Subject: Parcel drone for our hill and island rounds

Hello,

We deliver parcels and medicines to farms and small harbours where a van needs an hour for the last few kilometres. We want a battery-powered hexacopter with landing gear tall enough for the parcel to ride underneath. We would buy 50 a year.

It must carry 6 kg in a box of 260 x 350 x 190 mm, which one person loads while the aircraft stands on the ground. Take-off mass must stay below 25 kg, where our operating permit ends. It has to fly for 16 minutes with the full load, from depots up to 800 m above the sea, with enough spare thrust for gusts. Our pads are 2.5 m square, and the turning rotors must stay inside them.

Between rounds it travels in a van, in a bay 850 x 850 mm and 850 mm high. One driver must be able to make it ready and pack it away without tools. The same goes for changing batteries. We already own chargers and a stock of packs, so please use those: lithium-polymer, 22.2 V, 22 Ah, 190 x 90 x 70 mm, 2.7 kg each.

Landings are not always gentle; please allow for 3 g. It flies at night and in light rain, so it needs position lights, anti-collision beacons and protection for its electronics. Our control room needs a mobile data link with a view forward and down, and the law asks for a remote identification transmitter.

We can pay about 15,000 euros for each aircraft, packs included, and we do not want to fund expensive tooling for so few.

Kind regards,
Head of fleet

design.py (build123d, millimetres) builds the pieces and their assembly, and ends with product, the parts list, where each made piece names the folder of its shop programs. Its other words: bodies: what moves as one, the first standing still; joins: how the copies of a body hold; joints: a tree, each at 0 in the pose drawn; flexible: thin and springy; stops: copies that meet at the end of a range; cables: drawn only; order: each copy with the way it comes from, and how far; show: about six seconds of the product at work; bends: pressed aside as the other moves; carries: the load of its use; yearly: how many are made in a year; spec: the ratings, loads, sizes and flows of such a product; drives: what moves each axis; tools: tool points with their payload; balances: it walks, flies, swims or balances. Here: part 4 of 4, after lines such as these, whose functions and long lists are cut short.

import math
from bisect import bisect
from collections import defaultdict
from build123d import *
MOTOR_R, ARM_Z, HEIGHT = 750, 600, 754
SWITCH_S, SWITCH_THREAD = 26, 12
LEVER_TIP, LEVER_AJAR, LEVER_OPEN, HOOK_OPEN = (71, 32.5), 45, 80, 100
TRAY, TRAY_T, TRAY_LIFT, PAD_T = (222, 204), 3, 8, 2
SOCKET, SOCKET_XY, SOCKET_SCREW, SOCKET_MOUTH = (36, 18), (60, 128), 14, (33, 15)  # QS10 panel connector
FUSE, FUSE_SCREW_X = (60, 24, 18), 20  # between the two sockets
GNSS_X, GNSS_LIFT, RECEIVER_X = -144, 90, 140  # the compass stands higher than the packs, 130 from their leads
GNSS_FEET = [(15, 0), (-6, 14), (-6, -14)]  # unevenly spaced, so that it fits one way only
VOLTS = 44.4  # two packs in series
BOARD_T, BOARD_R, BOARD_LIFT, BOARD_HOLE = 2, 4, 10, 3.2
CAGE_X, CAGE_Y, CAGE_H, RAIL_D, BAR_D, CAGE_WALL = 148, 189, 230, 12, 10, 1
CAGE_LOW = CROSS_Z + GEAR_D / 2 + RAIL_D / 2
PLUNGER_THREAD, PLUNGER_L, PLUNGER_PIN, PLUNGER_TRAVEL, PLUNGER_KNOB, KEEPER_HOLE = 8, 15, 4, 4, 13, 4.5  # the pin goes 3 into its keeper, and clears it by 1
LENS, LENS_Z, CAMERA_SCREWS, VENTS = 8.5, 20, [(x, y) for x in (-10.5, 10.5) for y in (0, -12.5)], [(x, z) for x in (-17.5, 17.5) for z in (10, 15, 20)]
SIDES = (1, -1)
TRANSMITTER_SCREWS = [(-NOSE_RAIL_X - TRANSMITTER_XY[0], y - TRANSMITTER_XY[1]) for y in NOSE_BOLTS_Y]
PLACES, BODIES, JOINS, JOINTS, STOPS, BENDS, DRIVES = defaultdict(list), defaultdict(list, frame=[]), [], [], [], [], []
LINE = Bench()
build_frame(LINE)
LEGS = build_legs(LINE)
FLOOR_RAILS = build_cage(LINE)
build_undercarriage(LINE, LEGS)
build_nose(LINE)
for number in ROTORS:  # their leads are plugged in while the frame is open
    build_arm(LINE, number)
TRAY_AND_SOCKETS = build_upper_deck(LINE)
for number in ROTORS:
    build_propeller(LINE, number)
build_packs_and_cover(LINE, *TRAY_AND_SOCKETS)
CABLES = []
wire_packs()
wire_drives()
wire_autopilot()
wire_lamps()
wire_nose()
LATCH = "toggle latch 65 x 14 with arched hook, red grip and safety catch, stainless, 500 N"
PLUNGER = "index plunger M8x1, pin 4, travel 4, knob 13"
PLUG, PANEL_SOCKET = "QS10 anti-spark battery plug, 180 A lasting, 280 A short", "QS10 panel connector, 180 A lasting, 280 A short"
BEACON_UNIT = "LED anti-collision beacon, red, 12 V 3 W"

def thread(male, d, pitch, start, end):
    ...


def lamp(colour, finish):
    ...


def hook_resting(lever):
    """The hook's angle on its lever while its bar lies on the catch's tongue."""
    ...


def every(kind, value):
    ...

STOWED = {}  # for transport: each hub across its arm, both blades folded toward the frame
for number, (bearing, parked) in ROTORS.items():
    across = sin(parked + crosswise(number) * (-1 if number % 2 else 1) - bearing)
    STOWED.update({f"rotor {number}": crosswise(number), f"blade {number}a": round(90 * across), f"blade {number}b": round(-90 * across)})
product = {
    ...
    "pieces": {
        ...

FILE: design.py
        "Latch hook": {"bought": LATCH, "material": "stainless spring steel", "finish": "blackened steel", "grams": 4, "flexible": True},
        "Bush": {"bought": "flanged composite bush 6 x 8 x 8, flange 12", "material": "mild steel strip with sintered bronze and PTFE lining", "finish": "tin-plated steel", "grams": 1.79},
        "Drag plug": {"bought": "polyurethane rubber buffer 8 x 8 with a tapered nose, 90 Shore A", "material": "polyurethane rubber", "finish": "black rubber", "grams": 0.46},
        "Blade washer": {"bought": "self-adhesive nylon thrust washer 8.1 x 20 x 1", "material": "PA6", "finish": "dark grey plastic", "grams": 0.3},
        "Wave washer": {"bought": "DIN137 M8", "finish": "stainless steel"},
        "Pivot screw": {"bought": "ISO4762 M5x30", "finish": "stainless steel"},
        "Pack": {"bought": "lithium-polymer battery pack 6S 22.2 V 22 Ah 25C, with protection board, thermistor and balance lead", "material": "lithium polymer", "finish": "#30343c plastic", "grams": 2690},
        "Pack plug": {"bought": PLUG, "material": "PA6", "finish": "black plastic", "grams": 9},
        "Plug contact": {"bought": PLUG, "material": "brass", "finish": "brass", "grams": 18},
        "Socket contact": {"bought": PANEL_SOCKET, "material": "brass", "finish": "brass", "grams": 12},
        "Power socket": {"bought": PANEL_SOCKET, "material": "PA6", "finish": "black plastic", "grams": 10,
                         "threads": [thread(False, 3, 0.5, (0, side * SOCKET_SCREW, 0), (0, side * SOCKET_SCREW, -5)) for side in SIDES]},
        "Fuse holder": {"bought": "MIDI fuse holder with lid and a 200 A 58 V fuse", "material": "PA6-GF30", "finish": "black plastic", "grams": 32,
                        "threads": [thread(False, 3, 0.5, (side * FUSE_SCREW_X, 0, 0), (side * FUSE_SCREW_X, 0, 6)) for side in SIDES]},
        "Strap": {"bought": "hook-and-loop battery strap 20 x 400 with buckle", "material": "fabric", "finish": "black fabric", "grams": 9},
        "Speed controller": {"bought": "brushless speed controller 12S 60 A, 80 A peak, with settable current and speed limits, potted, with heat plate", "material": "aluminium", "finish": "black anodised", "grams": 74},
        "Autopilot": {"bought": "autopilot module with gyros, barometer and carrier board, 5 V 3 W", "material": "ABS", "finish": "dark grey plastic", "grams": 75},
        "Damper": {"bought": "silicone damping ball for 6 mm holes", "material": "silicone", "finish": "blue rubber", "grams": 1.5},
        "Satellite antenna": {"bought": "four-constellation satellite receiver with compass, 5 V 0.5 W", "material": "ABS", "finish": "black plastic", "grams": 48,
                              "threads": [thread(False, 4, 0.7, (x, y, 0), (x, y, 9)) for x, y in GNSS_FEET]},
        "Receiver": {"bought": "2.4 GHz control receiver, 5 V 0.3 W", "material": "ABS", "finish": "black plastic", "grams": 12},
        "Remote ID": {"bought": "remote ID transmitter, 5 V 0.5 W", "material": "ABS", "finish": "black plastic", "grams": 60,
                      "threads": [thread(False, 3, 0.5, (x, y, 0), (x, y, -6)) for x, y in TRANSMITTER_SCREWS]},
        "Modem": {"bought": "LTE modem board with SIM holder and video encoder, 12 V 6 W", "material": "FR4", "finish": "green", "grams": 38},
        "Camera": {"bought": "camera module 25 x 24, 3.3 V 0.8 W", "material": "FR4", "finish": "black plastic", "grams": 4, "threads": [thread(False, 2, 0.4, (x, y, 0), (x, y, 5)) for x, y in CAMERA_SCREWS]},
        "Antenna": {"bought": "LTE paddle antenna 170 with elbow and SMA bulkhead", "material": "ABS", "finish": "white plastic", "grams": 24, "threads": [thread(True, 6, 0.75, (0, 0, 0), (-7, 0, 0))]},
        "Antenna nut": {"bought": "SMA bulkhead nut M6x0.75", "material": "brass", "finish": "brass", "grams": 0.6, "threads": [thread(False, 6, 0.75, (0, 0, 0), (0, 0, 2.5))]},
        "Port lamp": lamp("red", "#ff2a1e plastic"),
        "Starboard lamp": lamp("green", "#19e08c plastic"),
        "Tail lamp": lamp("white", "white plastic"),
        "Beacon": {"bought": BEACON_UNIT, "material": "aluminium", "finish": "black anodised", "grams": 9},
        "Beacon lens": {"bought": BEACON_UNIT, "material": "PC", "finish": "#ff2a1e plastic", "grams": 1},
        "Safety switch": {"bought": "lit push-button safety switch M12x1, 5 V", "material": "stainless steel", "finish": "stainless steel", "grams": 9, "threads": [thread(True, SWITCH_THREAD, 1, (0, 0, 0), (0, 0, -18))]},
        "Plunger body": {"bought": PLUNGER, "material": "stainless steel", "finish": "stainless steel", "grams": 6, "threads": [thread(True, PLUNGER_THREAD, 1, (0, 0, 0), (0, 0, -PLUNGER_L))]},
        "Plunger": {"bought": PLUNGER, "material": "steel pin with a pa6 knob", "finish": "black", "grams": 5},
        "Grommet": {"bought": "blind rubber cable bushing 26, for a 20 hole in a 1.5 wall", "material": "rubber", "finish": "black rubber", "grams": 2.5},
        "Deck grommet": {"bought": "rubber cable bushing 12, for an 8 hole in a 3 wall", "material": "rubber", "finish": "black rubber", "grams": 0.5},
        "Cover grommet": {"bought": "rubber grommet for a 9 mm hole, 9 x 6, 1.5 mm panel", "material": "rubber", "finish": "black rubber", "grams": 0.45, "flexible": True},
        "Nose grommet": {"bought": "rubber cable bushing 12 for two 2 mm leads, for an 8 hole in a 2 wall", "material": "rubber", "finish": "black rubber", "grams": 0.45},
        "Vent membrane": {"bought": "self-adhesive breather patch 7 x 17, water-repellent polyester", "material": "PET", "finish": "dark grey plastic", "grams": 0.05},
        "Heat pad": {"bought": "silicone thermal pad 20 x 24 x 1.5, 5 W/mK", "material": "silicone", "finish": "grey rubber", "grams": 1.8},
        "Sealing washer": {"bought": "nylon sealing washer 3.2 x 9 x 1", "material": "PA6", "finish": "black plastic", "grams": 0.06},
        "Cover tab": {"bought": "self-adhesive reclosable hook tab 25 x 25, low profile", "material": "PA6", "finish": "black plastic", "grams": 0.5},
        "Base liner": {"bought": "nylon cable bush for a 14 hole, 13.5 long", "material": "PA6", "finish": "black plastic", "grams": 0.5},
        "Root liner": {"bought": "nylon cable bush for a 14 hole, 12 long", "material": "PA6", "finish": "black plastic", "grams": 0.4},
        "Block liner": {"bought": "nylon cable bush for a 9 hole, 6 long", "material": "PA6", "finish": "black plastic", "grams": 0.15},
        "Cable tie": {"bought": "cable tie 2.5 x 160, nylon, 80 N", "material": "PA6", "finish": "black plastic", "grams": 0.4, "flexible": True},
        "Mast tie": {"bought": "cable tie 2.5 x 100, nylon, 80 N", "material": "PA6", "finish": "black plastic", "grams": 0.2, "flexible": True},
        "Board standoff": {"bought": "threaded brass spacer M3 x 10, hexagon 5.5", "material": "brass", "finish": "brass", "grams": 1.7,
                           "threads": [thread(False, 3, 0.5, (0, 0, 0), (0, 0, BOARD_LIFT))]},
        "Tray standoff": {"bought": "hexagon standoff M3 x 8, male-female, stud 8, stainless", "material": "stainless steel", "finish": "stainless steel", "grams": 1.7,
                          "threads": [thread(False, 3, 0.5, (0, 0, TRAY_LIFT), (0, 0, 1.5)), thread(True, 3, 0.5, (0, 0, 0), (0, 0, -8))]},
        "Antenna post": {"bought": "hexagon standoff M4 x 90, male-female, stud 8, aluminium", "material": "aluminium", "finish": "aluminium", "grams": 8,
                         "threads": [thread(True, 4, 0.7, (0, 0, 0), (0, 0, -8)), thread(False, 4, 0.7, (0, 0, GNSS_LIFT), (0, 0, GNSS_LIFT - 12))]},
        "R-clip": {"bought": "R-clip 1.6 mm, for 6 to 8 mm pin, DIN11024, stainless A2", "material": "stainless spring steel", "finish": "stainless steel", "grams": 1.3, "flexible": True},
        "E-clip": {"bought": "DIN6799 4", "finish": "stainless steel", "flexible": True},
        "Lock nut M3": {"bought": "ISO10511 M3", "finish": "stainless steel"},
        "Lock nut M5": {"bought": "ISO7040 M5", "finish": "stainless steel"},
        "Set screw M3x3": {"bought": "ISO4026 M3x3", "finish": "blackened steel"},
        "Set screw M4x8": {"bought": "ISO4026 M4x8", "finish": "stainless steel"},
        "Dowel": {"bought": "ISO2338 3x8", "finish": "stainless steel"},
        "Countersunk screw M3x8": {"bought": "ISO10642 M3x8", "finish": "stainless steel"},
        "Countersunk screw M3x40": {"bought": "ISO10642 M3x40", "finish": "stainless steel"},
        "Tapping screw": {"bought": "TAPPING 2.9x9.5", "finish": "blackened steel"},
        "Black screw M2.5x6": {"bought": "ISO7380 M2.5x6", "finish": "blackened steel"},
        "Black screw M2.5x10": {"bought": "ISO7380 M2.5x10", "finish": "blackened steel"},
        "Black screw M2.5x14": {"bought": "ISO7380 M2.5x14", "finish": "blackened steel"},
        "Black screw M3x12": {"bought": "ISO7380 M3x12", "finish": "blackened steel"},
        "Black screw M3x35": {"bought": "ISO7380 M3x35", "finish": "blackened steel"},
        "Button screw M2.5x6": {"bought": "ISO7380 M2.5x6", "finish": "stainless steel"},
        "Button screw M3x6": {"bought": "ISO7380 M3x6", "finish": "stainless steel"},
        "Button screw M3x8": {"bought": "ISO7380 M3x8", "finish": "stainless steel"},
        "Cap screw M2x6": {"bought": "ISO4762 M2x6", "finish": "stainless steel"},
        "Cap screw M3x16": {"bought": "ISO4762 M3x16", "finish": "stainless steel"},
        "Cap screw M3x20": {"bought": "ISO4762 M3x20", "finish": "stainless steel"},
        "Cap screw M3x35": {"bought": "ISO4762 M3x35", "finish": "stainless steel"},
        "Cap screw M3x40": {"bought": "ISO4762 M3x40", "finish": "stainless steel"},
        "Cap screw M4x12": {"bought": "ISO4762 M4x12", "finish": "stainless steel"},
        "Cap screw M4x35": {"bought": "ISO4762 M4x35", "finish": "stainless steel"},
        "Cap screw M5x30": {"bought": "ISO4762 M5x30", "finish": "stainless steel"},
    },
    "bodies": dict(BODIES),
    "joins": JOINS,  # every screw in a tapped hole is also set with medium thread locker, which is not listed
    "joints": JOINTS,
    "stops": STOPS,
    "bends": BENDS,
    "drives": DRIVES,
    "balances": True,
    "tools": [{"on": FLOOR_RAILS[0], "at": [0, 0, CAGE_LOW + CAGE_H / 2], "payload_kg": 6}],
    "carries": [{"on": FLOOR_RAILS, "newtons": 60}],
    # Rails
    #   44.4 V, 63 A in a loaded hover (74 A on low packs), 174 A with all six motors at their limit: two 6S packs, in series through a 200 A fuse,
    #   by anti-spark QS10 plugs and 8 AWG silicone wire to two bolted 250 A terminals and the shunts of the power board. The controllers' limits keep the sum under the plugs' 180 A.
    #   5 V A, 3 A: regulator U1, for the autopilot's first inlet and the remote ID.    5 V B, 3 A: regulator U2, for its second inlet.
    #   12 V, 3 A: regulator U3, for three lamps, two beacons and the modem. Each regulator has its own fuse on the power board, and its own lead and plugs;
    #   every outlet but the autopilot's two has a resettable fuse.
    #   Both boards are coated against moisture, and their sockets and terminals sealed once the leads are on; neither is drawn.
    # Loads and inputs
    #   Motors 1 to 6, 10.5 A in a hover: a 60 A speed controller each, set to 29 A (2.4 N m) and 4000 rpm, fed by an XT60 twin lead, and a sleeved three-phase lead through fold and arm.
    #   That lead parts at three bullet plugs, and a side lamp's pair at a two-pole plug, under the arm's hand hole; twin and triple leads are drawn as one cable, and without their plugs
    #   The motors have neither brake nor encoder; a signal pair runs from the autopilot to each controller.
    #   Current and voltage sensor, satellite receiver with compass, control receiver, modem: a lead each to the autopilot, which feeds the two receivers.
    #   Cameras and LTE antennas: flat and coaxial leads to the modem. Side lamps: a pair through arms 3 and 6. Beacons: up the mast, and down the front starboard leg.
    #   Safety switch: to the autopilot, whose output stage it cuts off from all six controllers; pulling a pack's plug cuts all power.
    "cables": CABLES,
    "order": LINE.steps,
    "show": [
        {"move": {**every("lever", LEVER_AJAR), **every("hook", hook_resting(LEVER_AJAR))}, "seconds": 0.2},
        {"move": {**every("lever", LEVER_OPEN), **every("hook", HOOK_OPEN), **STOWED}, "seconds": 0.5},
        {"move": every("fold", 90), "seconds": 0.7},
        {"move": every("fold", 0), "seconds": 0.7},
        {"move": {**every("lever", LEVER_AJAR), **every("hook", hook_resting(LEVER_AJAR)), **dict.fromkeys(STOWED, 0)}, "seconds": 0.5},
        {"move": {**every("lever", 0), **every("hook", 0), "plunger": PLUNGER_TRAVEL}, "seconds": 0.2},
        {"move": {"gate": 90}, "seconds": 0.4},
        {"move": {"gate": 0}, "seconds": 0.4},
        {"move": {"plunger": 0}, "seconds": 0.1},
        {"light": True, "seconds": 0.2},
        {"move": every("rotor", 1440), "seconds": 2.4, "steady": True},
    ],
    "spec": {"size": [None, None, HEIGHT], "grams": 18000, "volts": VOLTS, "watts": 2800, "run_hours": 0.27,
             "loads": [{"on": "Motor block-6", "newtons": 80, "way": [0, 0, 1]}]},  # a rotor's peak thrust of 73 N, and some in hand
}
